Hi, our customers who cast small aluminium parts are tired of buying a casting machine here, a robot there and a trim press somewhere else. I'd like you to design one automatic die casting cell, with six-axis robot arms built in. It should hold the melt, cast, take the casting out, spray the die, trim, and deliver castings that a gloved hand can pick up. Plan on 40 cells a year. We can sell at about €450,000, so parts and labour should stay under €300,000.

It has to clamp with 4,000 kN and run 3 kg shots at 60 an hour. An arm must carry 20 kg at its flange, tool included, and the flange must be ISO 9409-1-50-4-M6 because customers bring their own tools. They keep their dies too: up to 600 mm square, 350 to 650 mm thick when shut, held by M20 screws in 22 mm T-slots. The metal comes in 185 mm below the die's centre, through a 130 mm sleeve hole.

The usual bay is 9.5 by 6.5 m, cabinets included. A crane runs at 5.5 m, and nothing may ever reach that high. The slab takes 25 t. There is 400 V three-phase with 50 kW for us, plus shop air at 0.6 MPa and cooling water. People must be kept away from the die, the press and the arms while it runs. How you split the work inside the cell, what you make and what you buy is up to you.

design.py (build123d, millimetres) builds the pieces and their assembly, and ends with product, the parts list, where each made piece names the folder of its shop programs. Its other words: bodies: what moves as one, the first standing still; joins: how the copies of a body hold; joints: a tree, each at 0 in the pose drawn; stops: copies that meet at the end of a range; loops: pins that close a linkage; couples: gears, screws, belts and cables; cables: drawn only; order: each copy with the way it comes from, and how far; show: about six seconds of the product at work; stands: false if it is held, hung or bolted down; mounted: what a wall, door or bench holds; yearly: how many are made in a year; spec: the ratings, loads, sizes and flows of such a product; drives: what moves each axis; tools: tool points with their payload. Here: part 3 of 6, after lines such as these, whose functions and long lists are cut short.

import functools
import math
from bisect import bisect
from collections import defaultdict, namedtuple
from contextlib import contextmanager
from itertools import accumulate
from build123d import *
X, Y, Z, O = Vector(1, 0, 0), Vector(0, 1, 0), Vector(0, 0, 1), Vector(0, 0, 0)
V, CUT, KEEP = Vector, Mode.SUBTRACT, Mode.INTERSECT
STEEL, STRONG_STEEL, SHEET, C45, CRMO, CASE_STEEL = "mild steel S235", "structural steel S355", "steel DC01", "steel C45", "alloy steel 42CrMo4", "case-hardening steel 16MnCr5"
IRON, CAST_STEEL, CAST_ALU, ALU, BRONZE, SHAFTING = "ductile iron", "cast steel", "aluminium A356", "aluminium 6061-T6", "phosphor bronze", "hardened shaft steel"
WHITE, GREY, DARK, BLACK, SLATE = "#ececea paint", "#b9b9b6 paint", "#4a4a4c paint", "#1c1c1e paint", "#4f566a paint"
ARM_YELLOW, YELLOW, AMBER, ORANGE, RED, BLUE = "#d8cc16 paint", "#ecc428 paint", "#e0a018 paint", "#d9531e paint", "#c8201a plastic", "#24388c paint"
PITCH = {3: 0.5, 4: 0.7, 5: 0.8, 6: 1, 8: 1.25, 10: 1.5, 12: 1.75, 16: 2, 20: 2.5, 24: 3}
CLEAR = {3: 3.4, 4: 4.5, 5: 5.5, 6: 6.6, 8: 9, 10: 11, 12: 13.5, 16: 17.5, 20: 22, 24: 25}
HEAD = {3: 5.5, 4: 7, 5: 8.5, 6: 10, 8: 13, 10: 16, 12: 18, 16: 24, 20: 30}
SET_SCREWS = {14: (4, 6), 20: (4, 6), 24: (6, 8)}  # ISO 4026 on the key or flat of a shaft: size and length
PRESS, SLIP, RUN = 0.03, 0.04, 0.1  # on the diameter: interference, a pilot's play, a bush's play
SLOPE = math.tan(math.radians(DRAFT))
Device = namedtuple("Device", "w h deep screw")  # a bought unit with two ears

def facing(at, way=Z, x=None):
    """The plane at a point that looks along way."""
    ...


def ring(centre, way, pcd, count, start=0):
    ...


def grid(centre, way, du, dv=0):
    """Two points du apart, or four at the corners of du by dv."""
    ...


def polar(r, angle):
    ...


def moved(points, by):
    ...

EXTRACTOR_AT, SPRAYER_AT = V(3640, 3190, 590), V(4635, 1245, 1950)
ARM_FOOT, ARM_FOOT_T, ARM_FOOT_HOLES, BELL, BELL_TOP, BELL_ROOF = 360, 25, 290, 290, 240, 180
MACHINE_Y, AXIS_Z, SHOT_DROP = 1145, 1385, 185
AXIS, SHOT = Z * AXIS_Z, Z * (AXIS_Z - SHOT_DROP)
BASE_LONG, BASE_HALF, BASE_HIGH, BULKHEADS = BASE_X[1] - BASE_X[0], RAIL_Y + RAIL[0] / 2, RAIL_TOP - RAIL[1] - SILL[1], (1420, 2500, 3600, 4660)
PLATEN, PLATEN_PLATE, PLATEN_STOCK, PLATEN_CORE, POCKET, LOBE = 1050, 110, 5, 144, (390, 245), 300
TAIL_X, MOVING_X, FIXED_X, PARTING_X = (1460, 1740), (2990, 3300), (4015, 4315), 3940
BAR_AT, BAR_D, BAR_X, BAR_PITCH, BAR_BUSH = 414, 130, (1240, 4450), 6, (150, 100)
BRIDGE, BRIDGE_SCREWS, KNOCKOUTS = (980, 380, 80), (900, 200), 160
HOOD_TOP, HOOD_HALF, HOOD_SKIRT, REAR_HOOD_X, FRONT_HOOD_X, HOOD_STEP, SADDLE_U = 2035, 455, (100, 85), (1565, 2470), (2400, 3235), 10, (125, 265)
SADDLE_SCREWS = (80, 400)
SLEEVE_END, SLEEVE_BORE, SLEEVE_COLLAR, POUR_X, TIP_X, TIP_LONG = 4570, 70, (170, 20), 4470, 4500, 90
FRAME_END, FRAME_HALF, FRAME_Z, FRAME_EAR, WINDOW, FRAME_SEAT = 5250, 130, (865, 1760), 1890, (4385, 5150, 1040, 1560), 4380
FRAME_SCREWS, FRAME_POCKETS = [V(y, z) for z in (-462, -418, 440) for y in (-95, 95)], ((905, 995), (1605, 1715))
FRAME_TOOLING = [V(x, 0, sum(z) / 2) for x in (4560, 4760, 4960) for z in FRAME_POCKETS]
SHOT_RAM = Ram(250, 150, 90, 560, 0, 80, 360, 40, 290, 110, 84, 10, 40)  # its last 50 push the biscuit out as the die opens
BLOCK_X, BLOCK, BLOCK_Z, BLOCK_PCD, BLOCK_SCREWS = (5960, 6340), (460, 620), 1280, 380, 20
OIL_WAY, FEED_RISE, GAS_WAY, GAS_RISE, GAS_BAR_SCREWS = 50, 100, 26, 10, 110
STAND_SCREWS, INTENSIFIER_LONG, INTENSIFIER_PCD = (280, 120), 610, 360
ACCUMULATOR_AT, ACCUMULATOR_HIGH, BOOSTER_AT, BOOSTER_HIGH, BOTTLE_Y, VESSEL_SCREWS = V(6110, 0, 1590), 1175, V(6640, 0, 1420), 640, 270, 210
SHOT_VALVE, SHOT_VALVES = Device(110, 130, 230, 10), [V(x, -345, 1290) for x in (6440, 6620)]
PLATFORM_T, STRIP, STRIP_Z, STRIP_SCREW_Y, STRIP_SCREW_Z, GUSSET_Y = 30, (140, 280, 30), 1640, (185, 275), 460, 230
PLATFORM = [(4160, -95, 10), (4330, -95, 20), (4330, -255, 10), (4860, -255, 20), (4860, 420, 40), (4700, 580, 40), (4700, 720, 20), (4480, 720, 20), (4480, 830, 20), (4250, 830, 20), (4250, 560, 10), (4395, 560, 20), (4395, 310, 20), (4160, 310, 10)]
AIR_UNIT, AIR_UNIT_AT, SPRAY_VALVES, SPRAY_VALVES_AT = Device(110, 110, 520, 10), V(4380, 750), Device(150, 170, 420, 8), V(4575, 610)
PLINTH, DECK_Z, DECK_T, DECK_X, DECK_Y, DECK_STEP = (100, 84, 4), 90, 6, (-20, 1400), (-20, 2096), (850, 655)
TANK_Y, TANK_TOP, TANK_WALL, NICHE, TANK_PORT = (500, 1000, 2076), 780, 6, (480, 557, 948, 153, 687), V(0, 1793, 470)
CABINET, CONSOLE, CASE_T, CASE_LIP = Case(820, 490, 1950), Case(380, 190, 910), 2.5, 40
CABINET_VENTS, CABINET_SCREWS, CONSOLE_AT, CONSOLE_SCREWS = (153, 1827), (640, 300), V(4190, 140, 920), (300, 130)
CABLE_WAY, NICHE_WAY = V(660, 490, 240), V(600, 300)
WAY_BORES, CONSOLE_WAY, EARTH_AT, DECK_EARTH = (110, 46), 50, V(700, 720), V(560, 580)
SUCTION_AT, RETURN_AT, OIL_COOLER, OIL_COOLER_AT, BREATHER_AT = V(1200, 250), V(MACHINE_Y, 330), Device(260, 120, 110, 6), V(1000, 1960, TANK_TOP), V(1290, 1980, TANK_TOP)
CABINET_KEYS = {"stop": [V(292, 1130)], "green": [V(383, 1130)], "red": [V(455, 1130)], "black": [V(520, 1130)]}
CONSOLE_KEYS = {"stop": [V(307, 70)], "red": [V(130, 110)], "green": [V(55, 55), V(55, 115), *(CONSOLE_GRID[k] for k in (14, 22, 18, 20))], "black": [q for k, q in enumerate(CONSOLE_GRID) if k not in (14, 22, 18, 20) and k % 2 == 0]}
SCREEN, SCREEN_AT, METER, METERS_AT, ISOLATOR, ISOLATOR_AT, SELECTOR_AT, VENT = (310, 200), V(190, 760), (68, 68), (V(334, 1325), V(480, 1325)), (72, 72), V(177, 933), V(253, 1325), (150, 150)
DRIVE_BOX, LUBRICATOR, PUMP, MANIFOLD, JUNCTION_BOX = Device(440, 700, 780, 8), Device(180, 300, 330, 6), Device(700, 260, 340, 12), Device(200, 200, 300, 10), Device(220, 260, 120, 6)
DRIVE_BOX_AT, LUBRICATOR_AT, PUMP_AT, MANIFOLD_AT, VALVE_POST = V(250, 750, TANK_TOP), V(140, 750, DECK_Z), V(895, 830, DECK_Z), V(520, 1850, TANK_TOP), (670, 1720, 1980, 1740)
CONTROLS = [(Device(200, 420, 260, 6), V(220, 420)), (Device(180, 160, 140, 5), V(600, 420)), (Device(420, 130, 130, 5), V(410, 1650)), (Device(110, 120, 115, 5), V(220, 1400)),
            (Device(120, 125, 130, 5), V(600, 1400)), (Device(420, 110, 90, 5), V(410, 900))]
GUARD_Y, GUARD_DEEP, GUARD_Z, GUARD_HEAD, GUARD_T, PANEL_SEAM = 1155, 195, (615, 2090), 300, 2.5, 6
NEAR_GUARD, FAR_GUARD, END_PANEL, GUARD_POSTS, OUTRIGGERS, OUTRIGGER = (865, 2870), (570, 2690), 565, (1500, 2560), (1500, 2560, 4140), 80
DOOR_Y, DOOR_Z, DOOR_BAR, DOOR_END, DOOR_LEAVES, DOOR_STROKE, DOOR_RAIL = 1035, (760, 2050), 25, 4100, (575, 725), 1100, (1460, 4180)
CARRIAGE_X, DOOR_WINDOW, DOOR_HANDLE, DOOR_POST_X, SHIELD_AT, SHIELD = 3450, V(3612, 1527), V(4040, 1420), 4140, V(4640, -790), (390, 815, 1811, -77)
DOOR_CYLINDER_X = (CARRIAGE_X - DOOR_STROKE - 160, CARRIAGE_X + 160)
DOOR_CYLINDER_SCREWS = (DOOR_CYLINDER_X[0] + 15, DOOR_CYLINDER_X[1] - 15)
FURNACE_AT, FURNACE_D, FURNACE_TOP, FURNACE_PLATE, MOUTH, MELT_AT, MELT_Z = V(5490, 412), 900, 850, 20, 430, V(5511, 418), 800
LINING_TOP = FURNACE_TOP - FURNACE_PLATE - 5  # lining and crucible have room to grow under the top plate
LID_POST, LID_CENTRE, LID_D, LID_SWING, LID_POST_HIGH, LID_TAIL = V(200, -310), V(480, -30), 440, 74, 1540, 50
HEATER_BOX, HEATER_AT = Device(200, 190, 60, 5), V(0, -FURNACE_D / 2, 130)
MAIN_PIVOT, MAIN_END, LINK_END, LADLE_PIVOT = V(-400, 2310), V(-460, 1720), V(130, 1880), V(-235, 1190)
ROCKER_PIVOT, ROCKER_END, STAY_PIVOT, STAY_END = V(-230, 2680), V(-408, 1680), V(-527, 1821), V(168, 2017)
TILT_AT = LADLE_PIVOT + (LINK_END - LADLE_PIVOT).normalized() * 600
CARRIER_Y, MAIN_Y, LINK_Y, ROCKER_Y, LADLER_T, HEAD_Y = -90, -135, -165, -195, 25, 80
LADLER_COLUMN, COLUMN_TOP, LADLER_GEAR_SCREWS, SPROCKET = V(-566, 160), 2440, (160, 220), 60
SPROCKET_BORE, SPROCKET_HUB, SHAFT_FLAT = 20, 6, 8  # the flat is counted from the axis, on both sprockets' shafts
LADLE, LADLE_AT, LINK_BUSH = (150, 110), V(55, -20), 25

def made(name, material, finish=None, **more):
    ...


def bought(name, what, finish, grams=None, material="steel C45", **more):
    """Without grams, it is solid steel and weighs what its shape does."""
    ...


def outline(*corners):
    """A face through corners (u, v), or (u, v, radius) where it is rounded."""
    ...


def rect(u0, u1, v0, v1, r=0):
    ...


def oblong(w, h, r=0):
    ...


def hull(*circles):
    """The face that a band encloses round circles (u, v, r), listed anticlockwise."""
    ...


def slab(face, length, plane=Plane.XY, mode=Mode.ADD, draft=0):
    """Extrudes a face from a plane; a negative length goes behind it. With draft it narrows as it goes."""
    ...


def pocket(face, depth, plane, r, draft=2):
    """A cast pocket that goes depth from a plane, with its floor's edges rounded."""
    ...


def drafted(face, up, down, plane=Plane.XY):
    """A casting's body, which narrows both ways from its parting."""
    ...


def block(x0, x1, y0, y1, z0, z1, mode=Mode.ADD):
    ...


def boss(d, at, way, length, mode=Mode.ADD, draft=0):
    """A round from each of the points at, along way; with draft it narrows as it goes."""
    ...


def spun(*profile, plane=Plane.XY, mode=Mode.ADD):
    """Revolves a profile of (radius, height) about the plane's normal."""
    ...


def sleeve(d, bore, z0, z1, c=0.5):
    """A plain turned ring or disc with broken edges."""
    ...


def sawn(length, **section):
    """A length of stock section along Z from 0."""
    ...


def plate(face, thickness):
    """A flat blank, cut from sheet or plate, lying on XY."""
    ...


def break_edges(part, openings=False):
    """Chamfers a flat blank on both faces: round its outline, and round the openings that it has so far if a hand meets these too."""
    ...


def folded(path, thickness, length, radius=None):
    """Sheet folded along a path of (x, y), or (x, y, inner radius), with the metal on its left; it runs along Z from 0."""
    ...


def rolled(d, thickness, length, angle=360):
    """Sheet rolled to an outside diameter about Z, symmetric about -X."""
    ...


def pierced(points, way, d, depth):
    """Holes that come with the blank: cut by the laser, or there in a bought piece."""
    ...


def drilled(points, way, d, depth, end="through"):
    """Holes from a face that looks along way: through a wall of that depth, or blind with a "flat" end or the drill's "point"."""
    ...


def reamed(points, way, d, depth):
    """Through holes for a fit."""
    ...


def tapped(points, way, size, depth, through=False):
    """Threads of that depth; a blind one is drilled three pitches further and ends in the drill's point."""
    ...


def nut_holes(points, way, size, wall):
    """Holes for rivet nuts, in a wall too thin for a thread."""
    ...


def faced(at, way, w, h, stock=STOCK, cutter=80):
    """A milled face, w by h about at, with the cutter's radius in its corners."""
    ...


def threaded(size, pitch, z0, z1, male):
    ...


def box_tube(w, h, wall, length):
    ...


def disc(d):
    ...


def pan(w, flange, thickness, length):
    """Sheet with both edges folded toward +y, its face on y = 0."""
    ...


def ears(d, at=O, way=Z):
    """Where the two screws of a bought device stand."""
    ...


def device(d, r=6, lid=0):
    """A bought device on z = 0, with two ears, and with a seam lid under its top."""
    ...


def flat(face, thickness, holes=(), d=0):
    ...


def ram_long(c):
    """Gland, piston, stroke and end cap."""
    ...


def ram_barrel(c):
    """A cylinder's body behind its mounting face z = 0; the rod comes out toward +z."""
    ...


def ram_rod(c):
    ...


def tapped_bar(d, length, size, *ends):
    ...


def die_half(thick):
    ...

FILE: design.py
@bought("Moving die", "ejector half of the customer's die, hot-work steel", "#e8793a paint", prop=True)
def make_moving_die():
    thick = PARTING_X - MOVING_X[1]
    with BuildPart() as p:
        die_half(thick)
        slab(oblong(260, 230, 20), -30, facing(Z * thick), CUT)  # cavity
        slab(rect(-25, 25, 100, SHOT_DROP + 25), -12, facing(Z * thick), CUT)  # runner
        pierced(grid(Z * thick, Z, KNOCKOUTS, KNOCKOUTS), Z, 30.2, thick)
    return p.part


@bought("Fixed die", "cover half of the customer's die, hot-work steel", "#e8793a paint", prop=True)
def make_fixed_die():
    with BuildPart() as p:
        die_half(FIXED_X[0] - PARTING_X)
        boss(BAR_D + RUN, Y * SHOT_DROP, Z, 100, CUT)
        boss(SLEEVE_COLLAR[0] + 1, Y * SHOT_DROP, Z, SLEEVE_COLLAR[1], CUT)
    return p.part


@bought("T-nut", "T-slot nut DIN 508 M20 x 22", "blackened steel")
def make_t_nut():
    with BuildPart() as p:
        block(-17.5, 17.5, -17.5, 17.5, -36, -22)
        block(-10.85, 10.85, -17.5, 17.5, -22, -8)
        tapped([-Z * 8], Z, 20, 28, through=True)
    return p.part


def hood(span, saddle_x, lower):
    with BuildPart() as p:
        half, (out, down) = HOOD_HALF - lower / 2, HOOD_SKIRT
        folded([(half + out, -down), (half, 0), (-half, 0), (-half - out, -down)], 2.5, span[1] - span[0])
        pierced(grid(Z * (saddle_x - span[0]), Y, *SADDLE_SCREWS[::-1]), Y, CLEAR[5], 2.5)
    return p.part


@made("Rear hood", SHEET, WHITE)
def make_rear_hood():
    return hood(REAR_HOOD_X, TAIL_X[0] + sum(SADDLE_U) / 2, 0)


@made("Front hood", SHEET, WHITE)
def make_front_hood():
    return hood(FRONT_HOOD_X, MOVING_X[1] - sum(SADDLE_U) / 2, HOOD_STEP)


def saddle(lower):
    """x runs from the platen's flat face, y up from the axis; its legs stand on the platen's draft."""
    with BuildPart() as p:
        (a, b), top = SADDLE_U, HOOD_TOP - AXIS_Z - 2.5 - lower
        foot = lambda u: PLATEN / 2 - (u + PLATEN_STOCK) * SLOPE
        folded([(b, foot(b - 5)), (b, top), (a, top), (a, foot(a))], 5, SADDLE_SCREWS[1] + 60)
        tapped(grid(((a + b) / 2, top, SADDLE_SCREWS[1] / 2 + 30), Y, *SADDLE_SCREWS), Y, 5, 5, through=True)
    return p.part


@made("Rear saddle", STEEL, WHITE)
def make_rear_saddle():
    return saddle(0)


@made("Front saddle", STEEL, ORANGE)
def make_front_saddle():
    return saddle(HOOD_STEP)


# ---------------------------------------------------------------- machine: shot end

def frame_screws(x):
    return [V(x, q.X, q.Y) + AXIS for q in FRAME_SCREWS]


def frame_cores():
    with BuildPart() as front:
        boss(PLATEN_CORE, X * (FIXED_X[1] - 70) + SHOT, X, 200)
    with BuildPart() as rear:
        boss(SHOT_RAM.end + 20, X * (WINDOW[1] - 60) + SHOT, X, 230)
    return [front.part, rear.part]


def frame_form():
    front, back, (low, high) = FIXED_X[1] - PLATEN_STOCK, FRAME_END + PLATEN_STOCK, FRAME_Z
    with BuildPart() as p:
        add(drafted(outline((front, low, 8), (back, low, 120), (back, high, 220), (WINDOW[0], high, 20), (WINDOW[0], FRAME_EAR, 8), (front, FRAME_EAR, 8)), FRAME_HALF, FRAME_HALF, facing(O, -Y)))
        for side in (-1, 1):
            face = facing(Y * (side * FRAME_HALF), -Y)
            slab(rect(*WINDOW, 60), side * FRAME_HALF, face, CUT, 2)
            for z in FRAME_POCKETS:
                pocket(rect(WINDOW[0], 5090, *z, 16), side * (FRAME_HALF - 35), face, 6)
    return p.part


@made("Shot frame", CAST_STEEL, WHITE)
def make_shot_frame():
    """One D-shaped casting carries the cylinder on the fixed platen."""
    with BuildPart() as p:
        add(frame_form())
        add(frame_cores(), mode=CUT)
        drilled(moved(FRAME_TOOLING, Y * 35), Y, CLEAR[8], 70)  # tooling holes
        for way in (Y, -Y):
            faced(V(FIXED_X[1] - 10, 0, (FRAME_Z[0] + FRAME_EAR) / 2) - way, way, 20, FRAME_EAR - FRAME_Z[0] + 60, FRAME_HALF + 1, 20)
            faced(V(FRAME_END + 10, 0, sum(FRAME_Z) / 2) - way, way, 20, FRAME_Z[1] - FRAME_Z[0], FRAME_HALF + 1, 20)
            for z, high in ((-440, 96), (440, 54)):
                faced(V(FRAME_SEAT + 25, 0, z) + AXIS + way * 75, way, 50, high, FRAME_HALF - 75, 20)
        drilled(frame_screws(FIXED_X[1]), -X, CLEAR[20], FRAME_SEAT - FIXED_X[1])
        tapped(ring(X * FRAME_END + SHOT, X, SHOT_RAM.pcd, 4, 45), X, 20, 45)
    return p.part


@bought("Shot sleeve", "shot sleeve, bore 70, nitrided hot-work steel", "steel")
def make_shot_sleeve():
    with BuildPart() as p:
        boss(BAR_D, O, Z, SLEEVE_END - PARTING_X)
        boss(SLEEVE_COLLAR[0], Z * (FIXED_X[0] - PARTING_X), -Z, SLEEVE_COLLAR[1])
        boss(SLEEVE_BORE + RUN, O, Z, SLEEVE_END - PARTING_X, CUT)
        spun((0, 0), (30, 0), (30, 35), (60, BAR_D / 2), (0, BAR_D / 2), plane=facing(Z * (POUR_X - PARTING_X), Y), mode=CUT)  # flared pour hole
    return p.part


@bought("Plunger tip", "water-cooled plunger tip 70, beryllium copper", "copper", 3000, "copper")
def make_plunger_tip():
    with BuildPart() as p:
        spun((0, 0), (SLEEVE_BORE / 2, 0, 2), (SLEEVE_BORE / 2, TIP_LONG), (10, TIP_LONG), (10, TIP_LONG + 35), (0, TIP_LONG + 35))
        threaded(20, PITCH[20], TIP_LONG, TIP_LONG + 35, True)
    return p.part


COUPLING_X = FRAME_END - SHOT_RAM.stick - 20


@made("Plunger rod", STRONG_STEEL, "steel")
def make_plunger_rod():
    return tapped_bar(56, COUPLING_X - TIP_X - TIP_LONG, 20, -Z)


@made("Plunger coupling", STRONG_STEEL, "steel")
def make_plunger_coupling():
    with BuildPart() as p:
        plate(disc(SHOT_RAM.end), 20)
        drilled(ring(Z * 20, Z, SHOT_RAM.end_pcd, 4, 45), Z, CLEAR[10], 20)
    return p.part


SHOT_CYLINDER = "hydraulic shot cylinder 150/90 x 560 with position scale and an O-ring in its foot, 440 kN intensified, 9 m/s"


@bought("Shot cylinder", SHOT_CYLINDER, WHITE)
def make_shot_cylinder():
    with BuildPart() as p:
        ram_barrel(SHOT_RAM)
        back = -Z * ram_long(SHOT_RAM)
        spun((SHOT_RAM.barrel / 2 - 1, back.Z), (BLOCK_PCD / 2 + 35, back.Z), (BLOCK_PCD / 2 + 35, back.Z + 100, 6), (SHOT_RAM.barrel / 2 - 1, back.Z + 100))
        boss(OIL_WAY, back, Z, 51, CUT)
        pierced(ring(back + Z * 100, Z, BLOCK_PCD, BLOCK_SCREWS), Z, CLEAR[20], 100)
    return p.part


@bought("Shot rod", SHOT_CYLINDER, "chrome")
def make_shot_rod():
    return ram_rod(SHOT_RAM)


@made("Shot block", C45, WHITE)
def make_shot_block():
    """The upper way leads the accumulator's oil back to the shot valves, the lower one from these to the cylinder."""
    with BuildPart() as p:
        long, axis = BLOCK_X[1] - BLOCK_X[0], Y * (SHOT.Z - BLOCK_Z)
        top = V(0, BLOCK[1] / 2, ACCUMULATOR_AT.X - BLOCK_X[0])
        sawn(long, type="rect", w=BLOCK[0], h=BLOCK[1], r=0)
        drilled([axis], -Z, OIL_WAY, long)
        drilled([top], Y, OIL_WAY, top.Y - axis.Y - FEED_RISE + 10, "point")
        drilled([axis + V(0, FEED_RISE, long)], Z, OIL_WAY - 2, long - top.Z + 30, "point")
        tapped(ring(axis, -Z, BLOCK_PCD, BLOCK_SCREWS), -Z, 20, 45)
        tapped(ring(axis + Z * long, Z, INTENSIFIER_PCD, 8, 22.5), Z, 20, 45)
        tapped(grid(top, Y, VESSEL_SCREWS, VESSEL_SCREWS), Y, 20, 45)
        tapped(grid(V(0, -BLOCK[1] / 2, long / 2), Y, *STAND_SCREWS[::-1]), -Y, 16, 35)
    return p.part


@made("Stand plate", STEEL, WHITE)
def make_stand_plate():
    return flat(oblong(340, 460, 15), 20, grid(O, Z, *STAND_SCREWS), CLEAR[16])


@made("Stand leg", STEEL, WHITE)
def make_stand_leg():
    return box_tube(100, 100, 6, BLOCK_Z - BLOCK[1] / 2 - 40)


@bought("Intensifier", "pressure intensifier 1.8:1 with valve block, relief valve and O-rings in its flange", WHITE, 390000)
def make_intensifier():
    with BuildPart() as p:
        pad = BOOSTER_AT - SHOT - X * BLOCK_X[1]
        boss(INTENSIFIER_PCD + 60, O, X, 50)
        spun((0, 0), (140, 0), (140, INTENSIFIER_LONG, 12), (0, INTENSIFIER_LONG), plane=facing(O, X))
        block(pad.X - 135, pad.X + 135, -135, 135, 0, pad.Z)
        block(165, 380, -280, 0, -60, 90)
        block(20, 380, -420, -260, -60, 90)
        boss(OIL_WAY, [O, Z * FEED_RISE], X, 40, CUT)
        pierced(ring(X * 50, X, INTENSIFIER_PCD, 8, 22.5), X, CLEAR[20], 50)
        tapped(grid(pad, Z, VESSEL_SCREWS, VESSEL_SCREWS), Z, 20, 45)
        tapped([q for at in SHOT_VALVES for q in ears(SHOT_VALVE, at - SHOT - X * BLOCK_X[1])], Z, 10, 20)
    return p.part


SERVO_VALVE = "two-stage servo valve NG50 with pilot, 24 V"


@bought("Shot valve", SERVO_VALVE, BLUE, 19000)
def make_shot_valve():
    return device(SHOT_VALVE, lid=70)


@bought("Shot valve pilot", SERVO_VALVE, BLACK, 5000)
def make_shot_valve_pilot():
    with BuildPart() as p:
        slab(oblong(80, 120, 6), 100, facing(Z * SHOT_VALVE.deep))
        boss(60, V(0, -130, SHOT_VALVE.deep + 55), Y, 240)
    return p.part


def accumulator(high):
    slab(oblong(260, 260, 20), 40)
    spun((0, 0), (112, 0), (112, high, 8), (0, high))
    spun((0, 0), (25, 0), (25, 60), (90, 60), (90, high - 80), (0, high - 80), mode=CUT)
    boss(12, Z * high, -Z, 81, CUT)
    pierced(grid(Z * 40, Z, VESSEL_SCREWS, VESSEL_SCREWS), Z, CLEAR[20], 40)


@bought("Shot accumulator", "piston accumulator 25 l, 21 MPa, with O-rings in both faces", WHITE)
def make_shot_accumulator():
    with BuildPart() as p:
        accumulator(ACCUMULATOR_HIGH)
        tapped(grid(Z * ACCUMULATOR_HIGH, Z, GAS_BAR_SCREWS), Z, 16, 35)
    return p.part


@bought("Booster accumulator", "piston accumulator 12 l, 21 MPa, with O-rings in both faces", WHITE)
def make_booster_accumulator():
    with BuildPart() as p:
        accumulator(BOOSTER_HIGH)
        tapped([Z * BOOSTER_HIGH], Z, 20, 45)
    return p.part


@made("Gas bar", STRONG_STEEL, WHITE)
def make_gas_bar():
    """Joins both bottles to the accumulator's gas side."""
    with BuildPart() as p:
        long = 2 * BOTTLE_Y + 160
        sawn(long, type="rect", w=160, h=70, r=0)
        under = V(0, -35, long / 2)
        drilled(grid(under, Y, GAS_BAR_SCREWS), -Y, CLEAR[16], 70)
        for z, way in ((0, -Z), (long, Z)):
            drilled([V(0, GAS_RISE, z)], way, GAS_WAY, long / 2 + 10, "point")
        drilled([under], -Y, 12, 35 + GAS_RISE, "point")
        tapped(grid(under, Y, 0, 2 * BOTTLE_Y), -Y, 20, 38, through=True)
    return p.part


@made("Gas bar cap", STRONG_STEEL, WHITE)
def make_gas_bar_cap():
    return flat(disc(GAS_WAY + 14), 8)


def bottle(high):
    """Its neck's stud points to -z; the charging valve screws into its other end."""
    with BuildPart() as p:
        spun((0, -35), (10, -35), (10, 0), (35, 0), (35, 50), (115, 90, 70), (115, high - 70, 70), (30, high - 30), (30, high), (0, high))
        spun((0, 80), (100, 110, 50), (100, high - 90, 50), (0, high - 60), mode=CUT)
        boss(8, -Z * 35, Z, 120, CUT)
        threaded(20, PITCH[20], -35, 0, True)
        tapped([Z * high], Z, 16, 24)
    return p.part


BOTTLES = (900, 620)


@bought("Gas bottle", "nitrogen bottle 25 l, 21 MPa, with a seal on its neck", WHITE)
def make_gas_bottle():
    return bottle(BOTTLES[0])


@bought("Small gas bottle", "nitrogen bottle 15 l, 21 MPa, with a seal on its neck", WHITE)
def make_small_gas_bottle():
    return bottle(BOTTLES[1])


@bought("Gas valve", "nitrogen charging valve with gauge and burst disc", "#2040c0 paint", 1300, "brass C360")
def make_gas_valve():
    with BuildPart() as p:
        spun((0, -20), (8, -20), (8, 0), (18, 0), (18, 45), (38, 45, 4), (38, 75, 8), (0, 75))
        threaded(16, PITCH[16], -20, 0, True)
    return p.part


# ---------------------------------------------------------------- machine: the sprayer's platform

@made("Platform", STEEL, DARK)
def make_platform():
    with BuildPart() as p:
        plate(outline(*PLATFORM), PLATFORM_T)
        break_edges(p)
        top = Z * PLATFORM_T
        tapped(grid(top + V(SPRAYER_AT.X, SPRAYER_AT.Y - MACHINE_Y), Z, ARM_FOOT_HOLES, ARM_FOOT_HOLES), Z, 16, PLATFORM_T, through=True)
        tapped(ears(AIR_UNIT, top + AIR_UNIT_AT), Z, AIR_UNIT.screw, PLATFORM_T, through=True)
        tapped(ears(SPRAY_VALVES, top + SPRAY_VALVES_AT), Z, SPRAY_VALVES.screw, PLATFORM_T, through=True)
        drilled(grid(top + V(4255, 100), Z, 100, 200), Z, 18, PLATFORM_T)
    return p.part


@made("Platform gusset", STEEL, DARK)
def make_platform_gusset():
    top = SPRAYER_AT.Z - PLATFORM_T
    return flat(outline((FIXED_X[1] + STRIP[2], STRIP_Z), (4400, STRIP_Z), (4840, top - 50), (4840, top), (FIXED_X[1] + STRIP[2], top)), 30)


@made("Platform strip", STEEL, DARK)
def make_platform_strip():
    with BuildPart() as p:
        plate(rect(-STRIP[0] / 2, STRIP[0] / 2, 0, STRIP[1]), STRIP[2])
        drilled([V(y - GUSSET_Y, AXIS_Z + STRIP_SCREW_Z - STRIP_Z, STRIP[2]) for y in STRIP_SCREW_Y], Z, CLEAR[20], STRIP[2])
    return p.part


@bought("Air unit", "air filter, regulator and receiver, 0.7 MPa", BLACK, 7000, ALU)
def make_air_unit():
    return device(AIR_UNIT, 20, 120)


@bought("Spray valves", "valve island for release agent and air, 24 V", GREY, 9000, ALU)
def make_spray_valves():
    with BuildPart() as p:
        add(device(SPRAY_VALVES, lid=90))
        boss(40, grid((-75, 0, 360), X, 90), -X, 70)
        slab(oblong(60, 172), 300, facing(Z * 20), CUT)
    return p.part


# ---------------------------------------------------------------- machine: tank and pump

@made("Long plinth", STEEL, SLATE)
def make_long_plinth():
    return box_tube(*PLINTH, DECK_Y[1] - DECK_Y[0])


@made("Short plinth", STEEL, SLATE)
def make_short_plinth():
    return box_tube(*PLINTH, DECK_Y[1] - DECK_STEP[1])


@made("Cross plinth", STEEL, SLATE)
def make_cross_plinth():
    return box_tube(*PLINTH, DECK_STEP[0] - DECK_X[0] - 2 * PLINTH[0])


def cabinet_screws(z):
    return grid((CABINET.w / 2, CABINET.d / 2, z), Z, *CABINET_SCREWS)


@made("Deck", STEEL, SLATE)
def make_deck():
    with BuildPart() as p:
        (x0, x1), (y0, y1), (x, y) = DECK_X, DECK_Y, DECK_STEP
        plate(outline((x0, y0), (x, y0), (x, y), (x1, y), (x1, y1), (x0, y1)), DECK_T)
        break_edges(p)
        nut_holes(cabinet_screws(DECK_T), Z, 8, DECK_T)
        nut_holes(ears(PUMP, (PUMP_AT.X, PUMP_AT.Y, DECK_T)), Z, PUMP.screw, DECK_T)
        tapped(ears(LUBRICATOR, (LUBRICATOR_AT.X, LUBRICATOR_AT.Y, DECK_T)), Z, LUBRICATOR.screw, DECK_T, through=True)
    return p.part


def tank_wall(y0, y1):
    plate(rect(y0, y1, DECK_Z, TANK_TOP - TANK_WALL), TANK_WALL)


@made("Tank front", STEEL, SLATE)
def make_tank_front():
    with BuildPart() as p:
        tank_wall(TANK_Y[0], TANK_Y[2])
        slab(rect(*NICHE[1:], 10), TANK_WALL, mode=CUT)
        break_edges(p, openings=True)
        pierced([V(TANK_PORT.Y, TANK_PORT.Z, TANK_WALL)], Z, 52, TANK_WALL)
    return p.part


@made("Tank back", STEEL, SLATE)
def make_tank_back():
    with BuildPart() as p:
        tank_wall(*TANK_Y[1:])
        pierced([RETURN_AT + Z * TANK_WALL], Z, 52, TANK_WALL)
    return p.part


@made("Tank side", STEEL, SLATE)
def make_tank_side():
    with BuildPart() as p:
        tank_wall(TANK_WALL, DECK_X[1] - TANK_WALL)
    return p.part


@made("Suction side", STEEL, SLATE)
def make_suction_side():
    with BuildPart() as p:
        tank_wall(TANK_WALL, DECK_X[1] - TANK_WALL)
        pierced([SUCTION_AT + Z * TANK_WALL], Z, 52, TANK_WALL)
    return p.part


@bought("Tank socket", "weld-on hose coupling DN 40", SLATE, material=STEEL)
def make_tank_socket():
    with BuildPart() as p:
        sleeve(70, 52, 0, 18)
    return p.part


@bought("Breather", "weld-on filler neck with air filter and dipstick", BLACK, 600, STEEL)
def make_breather():
    with BuildPart() as p:
        spun((26, 0), (30, 0), (30, 30), (40, 30), (40, 70, 8), (0, 70), (0, 60), (26, 60))
    return p.part


@bought("Oil cooler", "water-cooled plate oil cooler 15 kW with return filter; its outlet is in its foot", GREY, 14000)
def make_oil_cooler():
    with BuildPart() as p:
        add(device(OIL_COOLER, lid=15))
        boss(30, O, Z, 30, CUT)
    return p.part


@made("Niche wall", STEEL, SLATE)
def make_niche_wall():
    with BuildPart() as p:
        tank_wall(*TANK_Y[:2])
        pierced([NICHE_WAY + Z * TANK_WALL], Z, 30, TANK_WALL)  # cable way
    return p.part


def drive_box_screws(shift):
    return grid(DRIVE_BOX_AT + shift, Z, 0, DRIVE_BOX.w + 2 * HEAD[DRIVE_BOX.screw])


@made("Tank lid", STEEL, SLATE)
def make_tank_lid():
    with BuildPart() as p:
        plate(outline((0, TANK_Y[0]), (NICHE[0], TANK_Y[0]), (NICHE[0], TANK_Y[1]), (DECK_X[1], TANK_Y[1]), (DECK_X[1], TANK_Y[2]), (0, TANK_Y[2])), TANK_WALL)
        break_edges(p)
        down = Z * (TANK_WALL - TANK_TOP)
        nut_holes(drive_box_screws(down), Z, DRIVE_BOX.screw, TANK_WALL)
        nut_holes(ears(MANIFOLD, MANIFOLD_AT + down), Z, MANIFOLD.screw, TANK_WALL)
        tapped(ears(OIL_COOLER, OIL_COOLER_AT + down), Z, OIL_COOLER.screw, TANK_WALL, through=True)
        pierced([OIL_COOLER_AT + down], Z, 30, TANK_WALL)
        pierced([BREATHER_AT + down], Z, 52, TANK_WALL)
    return p.part


@made("Valve post", STEEL, WHITE)
def make_valve_post():
    with BuildPart() as p:
        _, y0, y1, top = VALVE_POST
        plate(rect(y0, y1 + 40, TANK_TOP, top), 8)
        middle = (y0 + y1) / 2 + 20
        slab(oblong(140, 140, 30), 8, facing((middle, TANK_TOP + 230, 0)), CUT)  # hose way
        pierced([V(middle, top - 150, 8)], Z, 30, 8)  # cable way
        tapped(ears(JUNCTION_BOX, (middle, top - 150, 8)), Z, 6, 8, through=True)
    return p.part


@made("Valve roof", STEEL, WHITE)
def make_valve_roof():
    with BuildPart() as p:
        pan(VALVE_POST[2] - VALVE_POST[1] + 40, 30, 3, 270)
    return p.part


@bought("Pump", "servo motor 22 kW 400 V with internal gear pump, 14 MPa, 125 l/min", DARK, 165000)
def make_pump():
    with BuildPart() as p:
        add(device(PUMP._replace(deep=30)))
        block(-340, 150, -125, 125, 30, 290)
        boss(220, V(150, 0, 160), X, 190)
        block(-250, -90, -70, 70, 290, PUMP.deep)
    return p.part


@bought("Lubricator", "central oil lubricator 4 l, 24 V", WHITE, 7000, ALU)
def make_lubricator():
    with BuildPart() as p:
        add(device(LUBRICATOR, lid=120))
        boss(100, V(0, 60, LUBRICATOR.deep), Z, 110)
    return p.part


CLAMP_VALVE = "proportional valve NG25 on a manifold with relief and safety valves and the valves of ejector, die height, shot and press, 24 V"


@bought("Clamp manifold", CLAMP_VALVE, "zinc steel", 78000)
def make_clamp_manifold():
    with BuildPart() as p:
        add(device(MANIFOLD))
        boss(64, grid((-MANIFOLD.w / 2, 0, 190), X, 120), -X, 130)
    return p.part


@bought("Clamp valve", CLAMP_VALVE, BLUE, 16000)
def make_clamp_valve():
    with BuildPart() as p:
        slab(oblong(130, 220, 8), 130, facing(Z * MANIFOLD.deep))
        slab(oblong(70, 160, 6), 70, facing(Z * (MANIFOLD.deep + 130)))
    return p.part


@bought("Junction box", "steel junction box IP65 with terminals", WHITE, 3500)
def make_junction_box():
    return device(JUNCTION_BOX, lid=20)


@bought("Drive box", "steel enclosure IP54 with the pump's line filter and braking resistor", WHITE, 60000)
def make_drive_box():
    with BuildPart() as p:
        add(device(DRIVE_BOX._replace(h=NICHE[0])))
        slab(rect(-DRIVE_BOX.w / 2 + 15, DRIVE_BOX.w / 2 - 15, 15, DRIVE_BOX.deep - 15, 6), -8, facing(Y * (NICHE[0] / 2), -Y))
    return p.part


# ---------------------------------------------------------------- machine: cabinet and console
# A case stands on z = 0 with its door on y = 0.

def door_screws(c):
    return grid((c.w / 2, 0, c.h / 2), -Y, c.w - 80, c.h - CASE_LIP - 6)


def case_wrap(c, screws):
    """Floor, back and roof; it runs along z, and lies in the case's y and z."""
    t = CASE_T
    folded([(t, CASE_LIP), (t, 0), (c.d, 0), (c.d, c.h), (t, c.h), (t, c.h - CASE_LIP)], t, c.w - 2 * t)
    pierced(grid((c.d / 2, t, c.w / 2 - t), Y, *screws[::-1]), Y, CLEAR[8], t)
    nut_holes([V(t, q.Z, q.X - t) for q in door_screws(c)], -X, 5, t)


def case_side(c, vents=()):
    with BuildPart() as p:
        plate(rect(CASE_T, c.d, 0, c.h, 2 * CASE_T), CASE_T)
        for z in vents:
            slab(oblong(*VENT), CASE_T, facing((210, z, 0)), CUT)
        break_edges(p)
    return p.part

def case_door(c, keys, *windows):
    with BuildPart() as p:
        plate(rect(0, c.w, 0, c.h, 4), CASE_T)
        break_edges(p)
        pierced([V(q.X, q.Z, CASE_T) for q in door_screws(c)], Z, CLEAR[5], CASE_T)
        pierced([q + Z * CASE_T for spots in keys.values() for q in spots], Z, 22.3, CASE_T)  # IEC 60947-5-1, 22 mm
        for size, q in windows:
            slab(oblong(*size), CASE_T, facing(q), CUT)
    return p.part


@made("Cabinet wrap", SHEET, WHITE)
def make_cabinet_wrap():
    with BuildPart() as p:
        case_wrap(CABINET, CABINET_SCREWS)
        pierced([V(CABINET.d, CABLE_WAY.Z - DECK_Z, CABLE_WAY.X - CASE_T)], X, WAY_BORES[0] + 8, CASE_T)
        for unit, q in CONTROLS:
            nut_holes([V(CABINET.d - CASE_T, q.Y, s.X - CASE_T) for s in ears(unit, q)], -X, unit.screw, CASE_T)
    return p.part


@made("Cabinet side", SHEET, WHITE)
def make_cabinet_side():
    return case_side(CABINET, CABINET_VENTS)


@made("Cabinet door", SHEET, WHITE)
def make_cabinet_door():
    return case_door(CABINET, {**CABINET_KEYS, "selector": [SELECTOR_AT]}, (ISOLATOR, ISOLATOR_AT), *((METER, q) for q in METERS_AT))


@made("Console wrap", SHEET, WHITE)
def make_console_wrap():
    with BuildPart() as p:
        case_wrap(CONSOLE, CONSOLE_SCREWS)
        pierced([V(CONSOLE.d / 2, CASE_T, CONSOLE_WAY)], Y, WAY_BORES[1] + 8, CASE_T)  # cable way
    return p.part


@made("Console side", SHEET, WHITE)
def make_console_side():
    return case_side(CONSOLE)


@made("Console door", SHEET, WHITE)
def make_console_door():
    return case_door(CONSOLE, CONSOLE_KEYS, (SCREEN, SCREEN_AT))


def grommet(bore):
    """Its groove takes a sheet from z = 0."""
    with BuildPart() as p:
        r = bore / 2
        spun((r, -3), (r + 7, -3), (r + 7, 0), (r + 4, 0), (r + 4, CASE_T), (r + 7, CASE_T), (r + 5, CASE_T + 3), (r, CASE_T + 3))
    return p.part


grommets = [bought(f"Grommet {bore}", f"rubber grommet, bore {bore}", "black rubber", bore // 3, "rubber")(functools.partial(grommet, bore)) for bore in WAY_BORES]


def button(d, high):
    """Snaps into a 22 mm hole; the panel's face is z = 0."""
    with BuildPart() as p:
        spun((0, -35), (11, -35), (11, -CASE_T - 3), (11.7, -CASE_T), (11, -CASE_T), (11, 0), (15, 0), (15, 6), (d / 2, 6.5), (d / 2, high, 3), (0, high))
    return p.part


def panel_unit(size, deep, high):
    """Snaps into a rectangular cut-out; the panel's face is z = 0."""
    w, h = size[0] - 0.4, size[1] - 0.4
    slab(oblong(w, h), -deep)
    slab(oblong(w + 14, h + 14, 3), high)
    for side in (-1, 1):
        slab(outline((side * (w / 2 - 1), -CASE_T), (side * (w / 2 + 0.8), -CASE_T), (side * (w / 2 - 1), -CASE_T - 9)), 20, facing(Y * 10, -Y))


@bought("Black button", "push button 22 mm, 24 V", "black plastic", 25, "PA6")
def make_black_button():
    return button(24, 14)


@bought("Green button", "lit push button 22 mm, 24 V", "#20c8a0 plastic", 25, "PA6")
def make_green_button():
    return button(28, 14)


@bought("Red button", "push button 22 mm, 24 V, break contact", RED, 25, "PA6")
def make_red_button():
    return button(24, 14)


@bought("Stop button", "emergency stop button 22 mm, two channels, 24 V", RED, 80, "PA6")
def make_stop_button():
    return button(60, 30)


@bought("Selector", "selector switch 22 mm, 24 V", "black plastic", 60, "PA6")
def make_selector():
    with BuildPart() as p:
        add(button(24, 14))
        slab(oblong(45, 80, 3), 5)
    return p.part


@bought("Meter", "panel meter 72 x 72", "#8a9094 plastic", 220, "ABS")
def make_meter():
    with BuildPart() as p:
        panel_unit(METER, 50, 8)
        slab(oblong(60, 40, 2), -2, facing(V(0, 10, 8)), CUT)
    return p.part


@bought("Isolator", "main isolator switch 3 x 125 A 400 V", "black plastic", 700, "PA6")
def make_isolator():
    with BuildPart() as p:
        panel_unit(ISOLATOR, 90, 10)
        slab(oblong(22, 80, 8), 45)
    return p.part


@bought("Filter fan", "filter fan 150 x 150, 24 V 8 W", "black plastic", 500, "ABS")
def make_filter_fan():
    with BuildPart() as p:
        panel_unit(VENT, 45, 8)
        for y in range(-60, 61, 20):
            slab(oblong(136, 9), -4, facing(V(0, y, 8)), CUT)
    return p.part


@bought("Screen", "touch panel 15 inch, 24 V 30 W, Ethernet", "#6a625c plastic", 3000, "ABS")
def make_screen():
    with BuildPart() as p:
        panel_unit(SCREEN, 50, 6)
        slab(oblong(SCREEN[0] - 20, SCREEN[1] - 20), -1, facing(Z * 6), CUT)
    return p.part


controls = [bought(name, what, GREY, grams, "ABS")(functools.partial(device, unit, lid=20)) for (unit, _), (name, what, grams) in zip(CONTROLS, (
    ("Pump drive", "servo drive 400 V 60 A with safe torque off", 16000), ("Ladler drive", "two-axis servo drive 400 V 8 A with brake outputs and safe torque off", 3500),
    ("Controller", "PLC with shot controller and valve amplifiers, 24 V", 4500), ("Safety relay", "two-channel safety controller, 24 V", 900),
    ("Power supply", "power supply 400 V to 24 V 40 A", 1900), ("Breakers", "breakers and contactors 400 V on a rail", 3500)))]


# ---------------------------------------------------------------- machine: guards

@made("Outrigger", STEEL, SLATE)
def make_outrigger():
    return box_tube(OUTRIGGER, OUTRIGGER, 4, GUARD_Y - BASE_HALF)


@made("Short outrigger", STEEL, SLATE)
def make_short_outrigger():
    return box_tube(OUTRIGGER, OUTRIGGER, 4, DOOR_Y + 30 - BASE_HALF)


@made("Console arm", STEEL, SLATE)
def make_console_arm():
    return box_tube(OUTRIGGER, OUTRIGGER, 4, MACHINE_Y - CONSOLE_AT.Y - CONSOLE.d / 2 + 30 - BASE_HALF)


@made("Door rail", STEEL, SLATE)
def make_door_rail():
    with BuildPart() as p:
        sawn(DOOR_RAIL[1] - DOOR_RAIL[0], type="box", w=60, h=80, wall=4, r=0)
        nut_holes([V(0, 40, x - DOOR_RAIL[0]) for x in DOOR_CYLINDER_SCREWS], Y, 8, 4)
    return p.part


@made("Guard post", STEEL, WHITE)
def make_guard_post():
    return box_tube(60, 40, 3, GUARD_Z[1] - GUARD_Z[0] - GUARD_T)


def guard_head(span):
    with BuildPart() as p:
        folded([(GUARD_T - GUARD_DEEP / 2, 0), (GUARD_DEEP / 2, 0), (GUARD_DEEP / 2, GUARD_HEAD)], GUARD_T, span[1] - span[0] - 2 * GUARD_T)
    return p.part


def guard_back(span):
    with BuildPart() as p:
        plate(rect(span[0] + GUARD_T, span[1] - GUARD_T, GUARD_Z[1] - GUARD_HEAD, GUARD_Z[1]), GUARD_T)
        break_edges(p)
    return p.part


@made("Near guard back", SHEET, WHITE)
def make_near_guard_back():
    return guard_back(NEAR_GUARD)


@made("Far guard back", SHEET, WHITE)
def make_far_guard_back():
    return guard_back(FAR_GUARD)


@made("Near guard head", SHEET, WHITE)
def make_near_guard_head():
    return guard_head(NEAR_GUARD)


@made("Far guard head", SHEET, WHITE)
def make_far_guard_head():
    return guard_head(FAR_GUARD)


@made("Near guard sill", STEEL, WHITE)
def make_near_guard_sill():
    return box_tube(40, 40, 2, NEAR_GUARD[1] - NEAR_GUARD[0])


@made("Far guard sill", STEEL, WHITE)
def make_far_guard_sill():
    return box_tube(40, 40, 2, FAR_GUARD[1] - FAR_GUARD[0])


@made("Guard end", SHEET, WHITE)
def make_guard_end():
    with BuildPart() as p:
        plate(rect(-GUARD_DEEP / 2, GUARD_DEEP / 2, GUARD_Z[0] + 40, GUARD_Z[1], 5), GUARD_T)
        break_edges(p)
        nut_holes([q for z in SWITCH_Z for q in ears(SWITCH_BOX, (0, z, GUARD_T))], Z, SWITCH_BOX.screw, GUARD_T)
    return p.part


@made("Door slot plate", SHEET, WHITE)
def make_door_slot_plate():
    half, y, low, top = GUARD_DEEP / 2, DOOR_Y - GUARD_Y + GUARD_DEEP / 2, GUARD_Z[1] - GUARD_HEAD, GUARD_Z[1]
    return flat(outline((-half, low), (y - 18, low), (y - 18, DOOR_Z[1] + 6), (y + 18, DOOR_Z[1] + 6), (y + 18, low), (half, low), (half, top, 5), (-half, top, 5)), GUARD_T)


SWITCH_BOX, SWITCH_Z = Device(140, 220, 130, 5), (1500, 1900)


@bought("Switch box", "steel box IP65 with terminals for the far door's valve and switches, 24 V", WHITE, 2600)
def make_switch_box():
    return device(SWITCH_BOX, lid=20)


def guard_panel(w):
    with BuildPart() as p:
        plate(rect(PANEL_SEAM / 2, w - PANEL_SEAM / 2, GUARD_Z[0], GUARD_Z[1] - GUARD_HEAD), GUARD_T)
        break_edges(p)
    return p.part


@made("End panel", SHEET, WHITE)
def make_end_panel():
    return guard_panel(END_PANEL)


@made("Near panel", SHEET, WHITE)
def make_near_panel():
    return guard_panel((NEAR_GUARD[1] - NEAR_GUARD[0]) / 2 - END_PANEL)


@made("Far panel", SHEET, WHITE)
def make_far_panel():
    return guard_panel((FAR_GUARD[1] - FAR_GUARD[0]) / 2 - END_PANEL)


def door_leaf(w):
    pan(w - 2, DOOR_BAR, 2, DOOR_Z[1] - DOOR_Z[0] - 2 * DOOR_BAR)


@made("Narrow leaf", SHEET, YELLOW)
def make_narrow_leaf():
    with BuildPart() as p:
        door_leaf(DOOR_LEAVES[0])
    return p.part


@made("Wide leaf", SHEET, YELLOW)
def make_wide_leaf():
    with BuildPart() as p:
        door_leaf(DOOR_LEAVES[1])
    return p.part


@made("Window leaf", SHEET, YELLOW)
def make_window_leaf():
    with BuildPart() as p:
        door_leaf(DOOR_LEAVES[1])
        corner = V(DOOR_END - DOOR_LEAVES[1] / 2, DOOR_Z[0] + DOOR_BAR)
        slab(oblong(130, 180, 10), -2, facing((DOOR_WINDOW.X - corner.X, 0, DOOR_WINDOW.Y - corner.Y), -Y), CUT)
        pierced(grid((DOOR_HANDLE.X - corner.X, 0, DOOR_HANDLE.Y - corner.Y), -Y, 0, 160), -Y, CLEAR[6], 2)
    return p.part


@bought("Door window", "polycarbonate pane 170 x 220 x 6", "clear", 270, "PC")
def make_door_window():
    with BuildPart() as p:
        slab(oblong(170, 220, 10), 6)
    return p.part


@bought("Door handle", "bow handle, 160 between holes", YELLOW, 190, ALU)
def make_door_handle():
    with BuildPart() as p:
        slab(outline((-90, 0), (-70, 0), (-70, 28, 10), (70, 28, 10), (70, 0), (90, 0), (90, 45, 22), (-90, 45, 22)), 20, facing(-X * 10, X))
        tapped(grid(O, Z, 0, 160), -Z, 6, 14)
    return p.part


def door_bar(leaves):
    with BuildPart() as p:
        long = sum(leaves)
        sawn(long, type="box", w=DOOR_BAR, h=DOOR_BAR, wall=2.5, r=0)
        drilled(grid((0, DOOR_BAR / 2, long - DOOR_END + CARRIAGE_X), Y, 0, 200), Y, CLEAR[6], DOOR_BAR)
    return p.part


@made("Near door bar", STEEL, YELLOW)
def make_near_door_bar():
    return door_bar(DOOR_LEAVES)


@made("Far door bar", STEEL, YELLOW)
def make_far_door_bar():
    return door_bar(DOOR_LEAVES[1:] * 2)


DOOR_CYLINDER = "rodless pneumatic cylinder 40 x 1100 with recirculating ball guide and built-in valves 24 V, 750 N at 0.6 MPa"


@bought("Door cylinder", DOOR_CYLINDER, "aluminium", 7500, ALU)
def make_door_cylinder():
    with BuildPart() as p:
        (x0, x1), z = DOOR_CYLINDER_X, GUARD_Z[0] + 80
        block(x0, x1, -28, 28, z, z + 55)
        block(x0 + 40, x1 - 40, -20.05, 20.05, z + 9.95, z + 45.05, CUT)
        block(x0 + 40, x1 - 40, -10.05, 10.05, z + 45, z + 55, CUT)
        pierced([V(x, 0, z + 55) for x in DOOR_CYLINDER_SCREWS], Z, CLEAR[8], 55)
    return p.part


@bought("Door carriage", DOOR_CYLINDER, "aluminium", 1200, ALU)
def make_door_carriage():
    with BuildPart() as p:
        z = GUARD_Z[0] + 80
        block(-120, 120, -20, 20, z + 10, z + 45)
        block(-120, 120, -10, 10, z + 45, DOOR_Z[0])
        tapped(grid(Z * DOOR_Z[0], Z, 200), Z, 6, 18)
    return p.part


@made("Door post", STEEL, WHITE)
def make_door_post():
    return box_tube(60, 60, 3, DOOR_Z[1] - GUARD_Z[0] - 80)


@made("Door fork", STEEL, WHITE)
def make_door_fork():
    """Takes the shut door's upper corner; x runs from the post toward the door."""
    slot = DOOR_BAR / 2 + 2
    return flat(outline((0, -30), (70, -30, 4), (70, -slot - 7), (45, -slot), (7, -slot, 2), (7, slot, 2), (45, slot), (70, slot + 7), (70, 30, 4), (0, 30)), 8)


@bought("Safety edge", "self-adhesive safety edge with coded door switch, two channels, 24 V", "black rubber", 400, "rubber")
def make_safety_edge():
    with BuildPart() as p:
        slab(oblong(DOOR_BAR, DOOR_Z[1] - DOOR_Z[0] - 120, 3), 9)
    return p.part


@made("Return bar", STEEL, WHITE)
def make_return_bar():
    return box_tube(60, 60, 3, DOOR_Y - 30 - PLATEN / 2 - 10)


@made("Return sheet", SHEET, WHITE)
def make_return_sheet():
    return flat(rect(PLATEN / 2 + 10, DOOR_Y - 30, 900, DOOR_Z[1] - 60), 2)


@made("Console leg", STEEL, SLATE)
def make_console_leg():
    return box_tube(60, 60, 3, CONSOLE_AT.Z - 10 - GUARD_Z[0])


@made("Console plate", STEEL, SLATE)
def make_console_plate():
    with BuildPart() as p:
        plate(oblong(CONSOLE.w - 10, CONSOLE_SCREWS[1] + 40, 10), 10)
        pierced([V(CONSOLE_WAY + CASE_T - CONSOLE.w / 2, 0, 10)], Z, WAY_BORES[1] + 18, 10)
        tapped(grid(Z * 10, Z, *CONSOLE_SCREWS), Z, 8, 10, through=True)
    return p.part


@made("Shield post", STEEL, WHITE)
def make_shield_post():
    return box_tube(40, 40, 3, SHIELD[2] + 20 - GUARD_Z[0])


@made("Splash shield", SHEET, YELLOW)
def make_splash_shield():
    with BuildPart() as p:
        pan(SHIELD[0], 25, 2, SHIELD[2] - SHIELD[1])
    return p.part


# ---------------------------------------------------------------- furnace

@made("Furnace floor", STEEL, WHITE)
def make_furnace_floor():
    return flat(disc(FURNACE_D), 6)


@made("Furnace shell", SHEET, WHITE)
def make_furnace_shell():
    with BuildPart() as p:
        rolled(FURNACE_D, 3, FURNACE_TOP - FURNACE_PLATE - 6)
        drilled([V(HEATER_AT.Y, 0, HEATER_AT.Z - 6)], -X, 20, 10)  # cable way
    return p.part


@made("Heater box seat", STEEL, WHITE)
def make_heater_box_seat():
    with BuildPart() as p:
        plate(oblong(HEATER_BOX.w + 40, HEATER_BOX.h, 5), 12)
        pierced([Z * 12], Z, 24, 12)  # cable way
        tapped(ears(HEATER_BOX, Z * 12), Z, HEATER_BOX.screw, 12, through=True)
    return p.part


@bought("Heater box", "terminal box with the heaters' contactor, thermostat and cut-out, 400 V", WHITE, 2200)
def make_heater_box():
    return device(HEATER_BOX, lid=12)


@bought("Lining", "ceramic fibre lining with stand and resistance heaters, 400 V 12.5 kW", "#d8d2c4 paint", 110000, "ceramic")
def make_lining():
    with BuildPart() as p:
        r, top = FURNACE_D / 2 - 3.2, LINING_TOP
        spun((0, 6), (r, 6), (r, top), (250.2, top), (250.2, top - 60), (300, top - 60), (300, 130), (130, 130), (130, 220), (0, 220))
    return p.part


@bought("Crucible", "silicon carbide crucible for 200 kg of aluminium", "#d8683c paint", 72000, "ceramic")
def make_crucible():
    with BuildPart() as p:
        spun((0, 220), (250, 220, 110), (250, LINING_TOP), (225, LINING_TOP), (225, 255, 90), (0, 255))
    return p.part


@bought("Melt", "molten aluminium alloy", "#f6a488 paint", 205000, ALU, prop=True)
def make_melt():
    with BuildPart() as p:
        spun((0, 255), (224.9, 255, 91), (224.9, MELT_Z), (0, MELT_Z))
    return p.part


def lid_stops():
    """Two screws' heads, which the lid arm's tail meets."""
    tail = (LID_POST - LID_CENTRE).normalized()
    return [LID_POST + (tail * LID_TAIL + Z.cross(tail) * (side * (20 + HEAD[12] / 2))).rotate(Axis.Z, turn) for side, turn in ((-1, 0), (1, LID_SWING))]


@made("Furnace top", STEEL, DARK)
def make_furnace_top():
    with BuildPart() as p:
        top = Z * FURNACE_PLATE
        plate(disc(FURNACE_D), FURNACE_PLATE)
        pierced([top + MELT_AT - FURNACE_AT], Z, MOUTH, FURNACE_PLATE)
        tapped(moved(lid_stops(), top), Z, 12, FURNACE_PLATE, through=True)
    return p.part


@made("Lid post", STEEL, DARK)
def make_lid_post():
    with BuildPart() as p:
        sawn(LID_POST_HIGH - FURNACE_TOP, type="round", d=40)
    return p.part


@made("Lid arm", STEEL, DARK)
def make_lid_arm():
    """x runs from the post to the lid."""
    reach = (LID_CENTRE - LID_POST).length
    return flat(outline((-70, -20), (-35, -20), (-25, -42, 10), (40, -42, 20), (110, -20), (reach, -20), (reach, 20), (110, 20), (40, 42, 20), (-25, 42, 10), (-35, 20), (-70, 20)), 15, [O], 42)


@made("Lid", STEEL, DARK)
def make_lid():
    return flat(disc(LID_D), 10)


@made("Lid sleeve", STEEL, DARK)
def make_lid_sleeve():
    with BuildPart() as p:
        sawn(LID_POST_HIGH - FURNACE_TOP - 15, type="tube", d=48.3, wall=3.6)
    return p.part


@made("Lid lever", STEEL, "steel")
def make_lid_lever():
    with BuildPart() as p:
        sawn(320, type="round", d=20)
        tapped([Z * 320], Z, 8, 20)
    return p.part


@bought("Lid knob", "ball knob DIN 319, 40, with stud M8", "#e8501e plastic", 50, "bakelite")
def make_lid_knob():
    with BuildPart() as p:
        spun((0, -15), (4, -15), (4, 0), (20, 0, 12), (20, 38, 18), (0, 38))
        threaded(8, PITCH[8], -15, 0, True)
    return p.part


# ---------------------------------------------------------------- ladler
# Its plates are drawn in the ladler's x and z, and their thickness runs toward -y.

@made("Ladler foot", STEEL, WHITE)
def make_ladler_foot():
    return flat(oblong(200, 200, 15), 20, grid(O, Z, 160, 160), CLEAR[16])


@made("Ladler column", STEEL, WHITE)
def make_ladler_column():
    with BuildPart() as p:
        sawn(COLUMN_TOP - 20, type="box", w=120, h=120, wall=8, r=0)
    return p.part


@made("Ladler head", STEEL, WHITE)
def make_ladler_head():
    with BuildPart() as p:
        a, f = MAIN_PIVOT, ROCKER_PIVOT
        plate(outline((a.X - 250, a.Y - 160, 20), (a.X + 130, a.Y - 160, 20), (a.X + 130, a.Y + 130), (f.X + 55, f.Y + 45, 30), (f.X - 45, f.Y + 45, 30), (a.X + 20, a.Y + 160, 40), (a.X - 250, a.Y + 160, 20)), 20)
        drilled(grid(a + Z * 20, Z, *LADLER_GEAR_SCREWS), Z, CLEAR[12], 20)
    return p.part


@made("Ladler shelf", STEEL, WHITE)
def make_ladler_shelf():
    with BuildPart() as p:
        plate(rect(LADLER_COLUMN.X - 50, LADLER_COLUMN.X + 350, 1200, 1600, 15), 6)
        tapped(ears(JUNCTION_BOX, (LADLER_COLUMN.X + 205, 1400, 6)), Z, 6, 6, through=True)
    return p.part


@made("Rocker post", STEEL, WHITE)
def make_rocker_post():
    return tapped_bar(50, HEAD_Y - ROCKER_Y - 5, 16, Z)


@made("Carrier boss", STEEL, WHITE)
def make_carrier_boss():
    return tapped_bar(44, CARRIER_Y - 20 - LINK_Y - 5, 16, Z)


LADLER_MOTOR = "worm gearmotor with servo motor 1.5 kW 400 V, brake and absolute encoder, 200:1, 1100 Nm"
TILT_MOTOR = "planetary gearmotor with servo motor 200 W 400 V, brake and absolute encoder, 100:1, 50 Nm"


@bought("Ladler gearmotor", LADLER_MOTOR, WHITE, 52000)
def make_ladler_gearmotor():
    with BuildPart() as p:
        deep = HEAD_Y - MAIN_Y - 45
        slab(outline((-240, -130, 15), (115, -130, 15), (115, 140, 15), (-240, 140, 15)), deep)
        boss(130, V(-170, -130, deep / 2), -Y, 250)
        boss(110, V(-170, -380, deep / 2), -Y, 60)
        boss(80 + RUN, Z * 20, Z, deep, CUT)
        boss(160 + RUN, Z * 49.9, Z, 40.2, CUT)
        tapped(grid(O, Z, *LADLER_GEAR_SCREWS), -Z, 12, 26)
    return p.part


@bought("Ladler output", LADLER_MOTOR, "steel")
def make_ladler_output():
    with BuildPart() as p:
        end = HEAD_Y - MAIN_Y
        boss(80, Z * 21, Z, end - 21)
        boss(160, Z * 50, Z, 40)
        boss(140, Z * end, -Z, 30)
        tapped(ring(Z * end, Z, 110, 4, 45), Z, 12, 30, through=True)
    return p.part


@made("Main arm", STEEL, WHITE)
def make_main_arm():
    with BuildPart() as p:
        way = (MAIN_END - MAIN_PIVOT).normalized()
        across, top = Z.cross(way) * 100, Z * LADLER_T
        corners = [MAIN_PIVOT - way * 130 + across, MAIN_PIVOT - way * 130 - across, MAIN_END + way * 45 - across, MAIN_END + way * 45 + across]
        plate(outline(*[(q.X, q.Y, 45) for q in corners]), LADLER_T)
        drilled(ring(MAIN_PIVOT + top, Z, 110, 4, 45), Z, CLEAR[12], LADLER_T)
        tapped([MAIN_END + top, STAY_PIVOT + top], Z, 16, LADLER_T, through=True)
    return p.part


def ladler_link(a, b, r, *more):
    plate(hull(*[(q.X, q.Y, r) for q in (a, *more, b)]), LADLER_T)
    reamed([a + Z * LADLER_T, b + Z * LADLER_T], Z, LINK_BUSH, LADLER_T)


@made("Swing link", STEEL, ORANGE)
def make_swing_link():
    with BuildPart() as p:
        ladler_link(MAIN_END, LINK_END, 42, ROCKER_END + V(0, 12))
        tapped([ROCKER_END + Z * LADLER_T], Z, 16, LADLER_T, through=True)
    return p.part


@made("Stay", STEEL, WHITE)
def make_stay():
    with BuildPart() as p:
        ladler_link(STAY_PIVOT, STAY_END, 21)
    return p.part


@made("Rocker", STEEL, WHITE)
def make_rocker():
    with BuildPart() as p:
        ladler_link(ROCKER_PIVOT, ROCKER_END, 21)
    return p.part


@made("Carrier", STEEL, WHITE)
def make_carrier():
    with BuildPart() as p:
        plate(hull((LADLE_PIVOT.X, LADLE_PIVOT.Y, 36), (LINK_END.X, LINK_END.Y, 52), (STAY_END.X, STAY_END.Y, 30)), 20)
        reamed([LADLE_PIVOT + Z * 20], Z, LINK_BUSH, 20)
        drilled([TILT_AT + Z * 20], Z, 24, 20)
        tapped(ring(TILT_AT + Z * 20, Z, 80, 4, 17), Z, 6, 20, through=True)
    return p.part


@bought("Link bush", "flanged bronze bush 20 x 25 x 30, self-lubricating", "bronze", 80, BRONZE)
def make_link_bush():
    with BuildPart() as p:
        spun((10.04, -5), (18, -5), (18, 0), (LINK_BUSH / 2 + PRESS / 2, 0), (LINK_BUSH / 2 + PRESS / 2, LADLER_T - 0.1), (10.04, LADLER_T - 0.1))
    return p.part


@bought("Shoulder screw", "ultra-low-head shoulder screw 20 x 30, M16", "blackened steel")
def make_shoulder_screw():
    with BuildPart() as p:
        end = LADLER_T + 0.1
        spun((0, -27), (8, -27), (8, -5), (10, -5), (10, end), (15, end), (15, end + 4.4), (0, end + 4.4))
        slab(outline(*[tuple(polar(5.8, 60 * k))[:2] for k in range(6)]), -8, facing(Z * (end + 4.4)), CUT)
        threaded(16, PITCH[16], -27, -5, True)
    return p.part


@bought("Tilt gearmotor", TILT_MOTOR, GREY, 3800)
def make_tilt_gearmotor():
    with BuildPart() as p:
        boss(94, O, -Z, 8)
        boss(66, O, -Z, 160)
        boss(20 + RUN, O, -Z, 50, CUT)
        boss(30 + RUN, -Z * 19.9, -Z, 10.2, CUT)
        pierced(ring(O, Z, 80, 4, 17), Z, CLEAR[6], 8)
    return p.part


@bought("Tilt output", TILT_MOTOR, "steel")
def make_tilt_output():
    with BuildPart() as p:
        boss(20, O, -Z, 45)
        boss(SPROCKET_BORE - SLIP, O, Z, 39)
        block(SHAFT_FLAT, 11, -11, 11, 20.5, 40, CUT)
        boss(30, -Z * 20, -Z, 10)
    return p.part


@bought("Sprocket", "chain sprocket 06B, 20 teeth, bore 20 with a flat and set screw thread", "blackened steel")
def make_sprocket():
    with BuildPart() as p:
        spun((SPROCKET_BORE / 2, 0), (20, 0), (20, SPROCKET_HUB), (SPROCKET / 2, SPROCKET_HUB), (SPROCKET / 2, 16), (SPROCKET_BORE / 2, 16))
        block(SHAFT_FLAT + 0.05, 11, -7, 7, 0, 16)
        tapped([V(20, 0, SPROCKET_HUB / 2)], X, SET_SCREWS[SPROCKET_BORE][0], 20 - SHAFT_FLAT, through=True)
    return p.part


@bought("Tilt chain", "roller chain 06B, 146 links", "blackened steel")
def make_tilt_chain():
    with BuildPart() as p:
        for r, mode in ((SPROCKET / 2 + 6, Mode.ADD), (SPROCKET / 2, CUT)):
            slab(hull((LADLE_PIVOT.X, LADLE_PIVOT.Y, r), (TILT_AT.X, TILT_AT.Y, r)), 9, mode=mode)
    return p.part


@bought("Ladle bush", "flanged bronze bush 20 x 25 x 25, self-lubricating", "bronze", 70, BRONZE)
def make_ladle_bush():
    with BuildPart() as p:
        spun((10.04, -4.9), (18, -4.9), (18, 0), (LINK_BUSH / 2 + PRESS / 2, 0), (LINK_BUSH / 2 + PRESS / 2, 20.9), (10.04, 20.9))
    return p.part
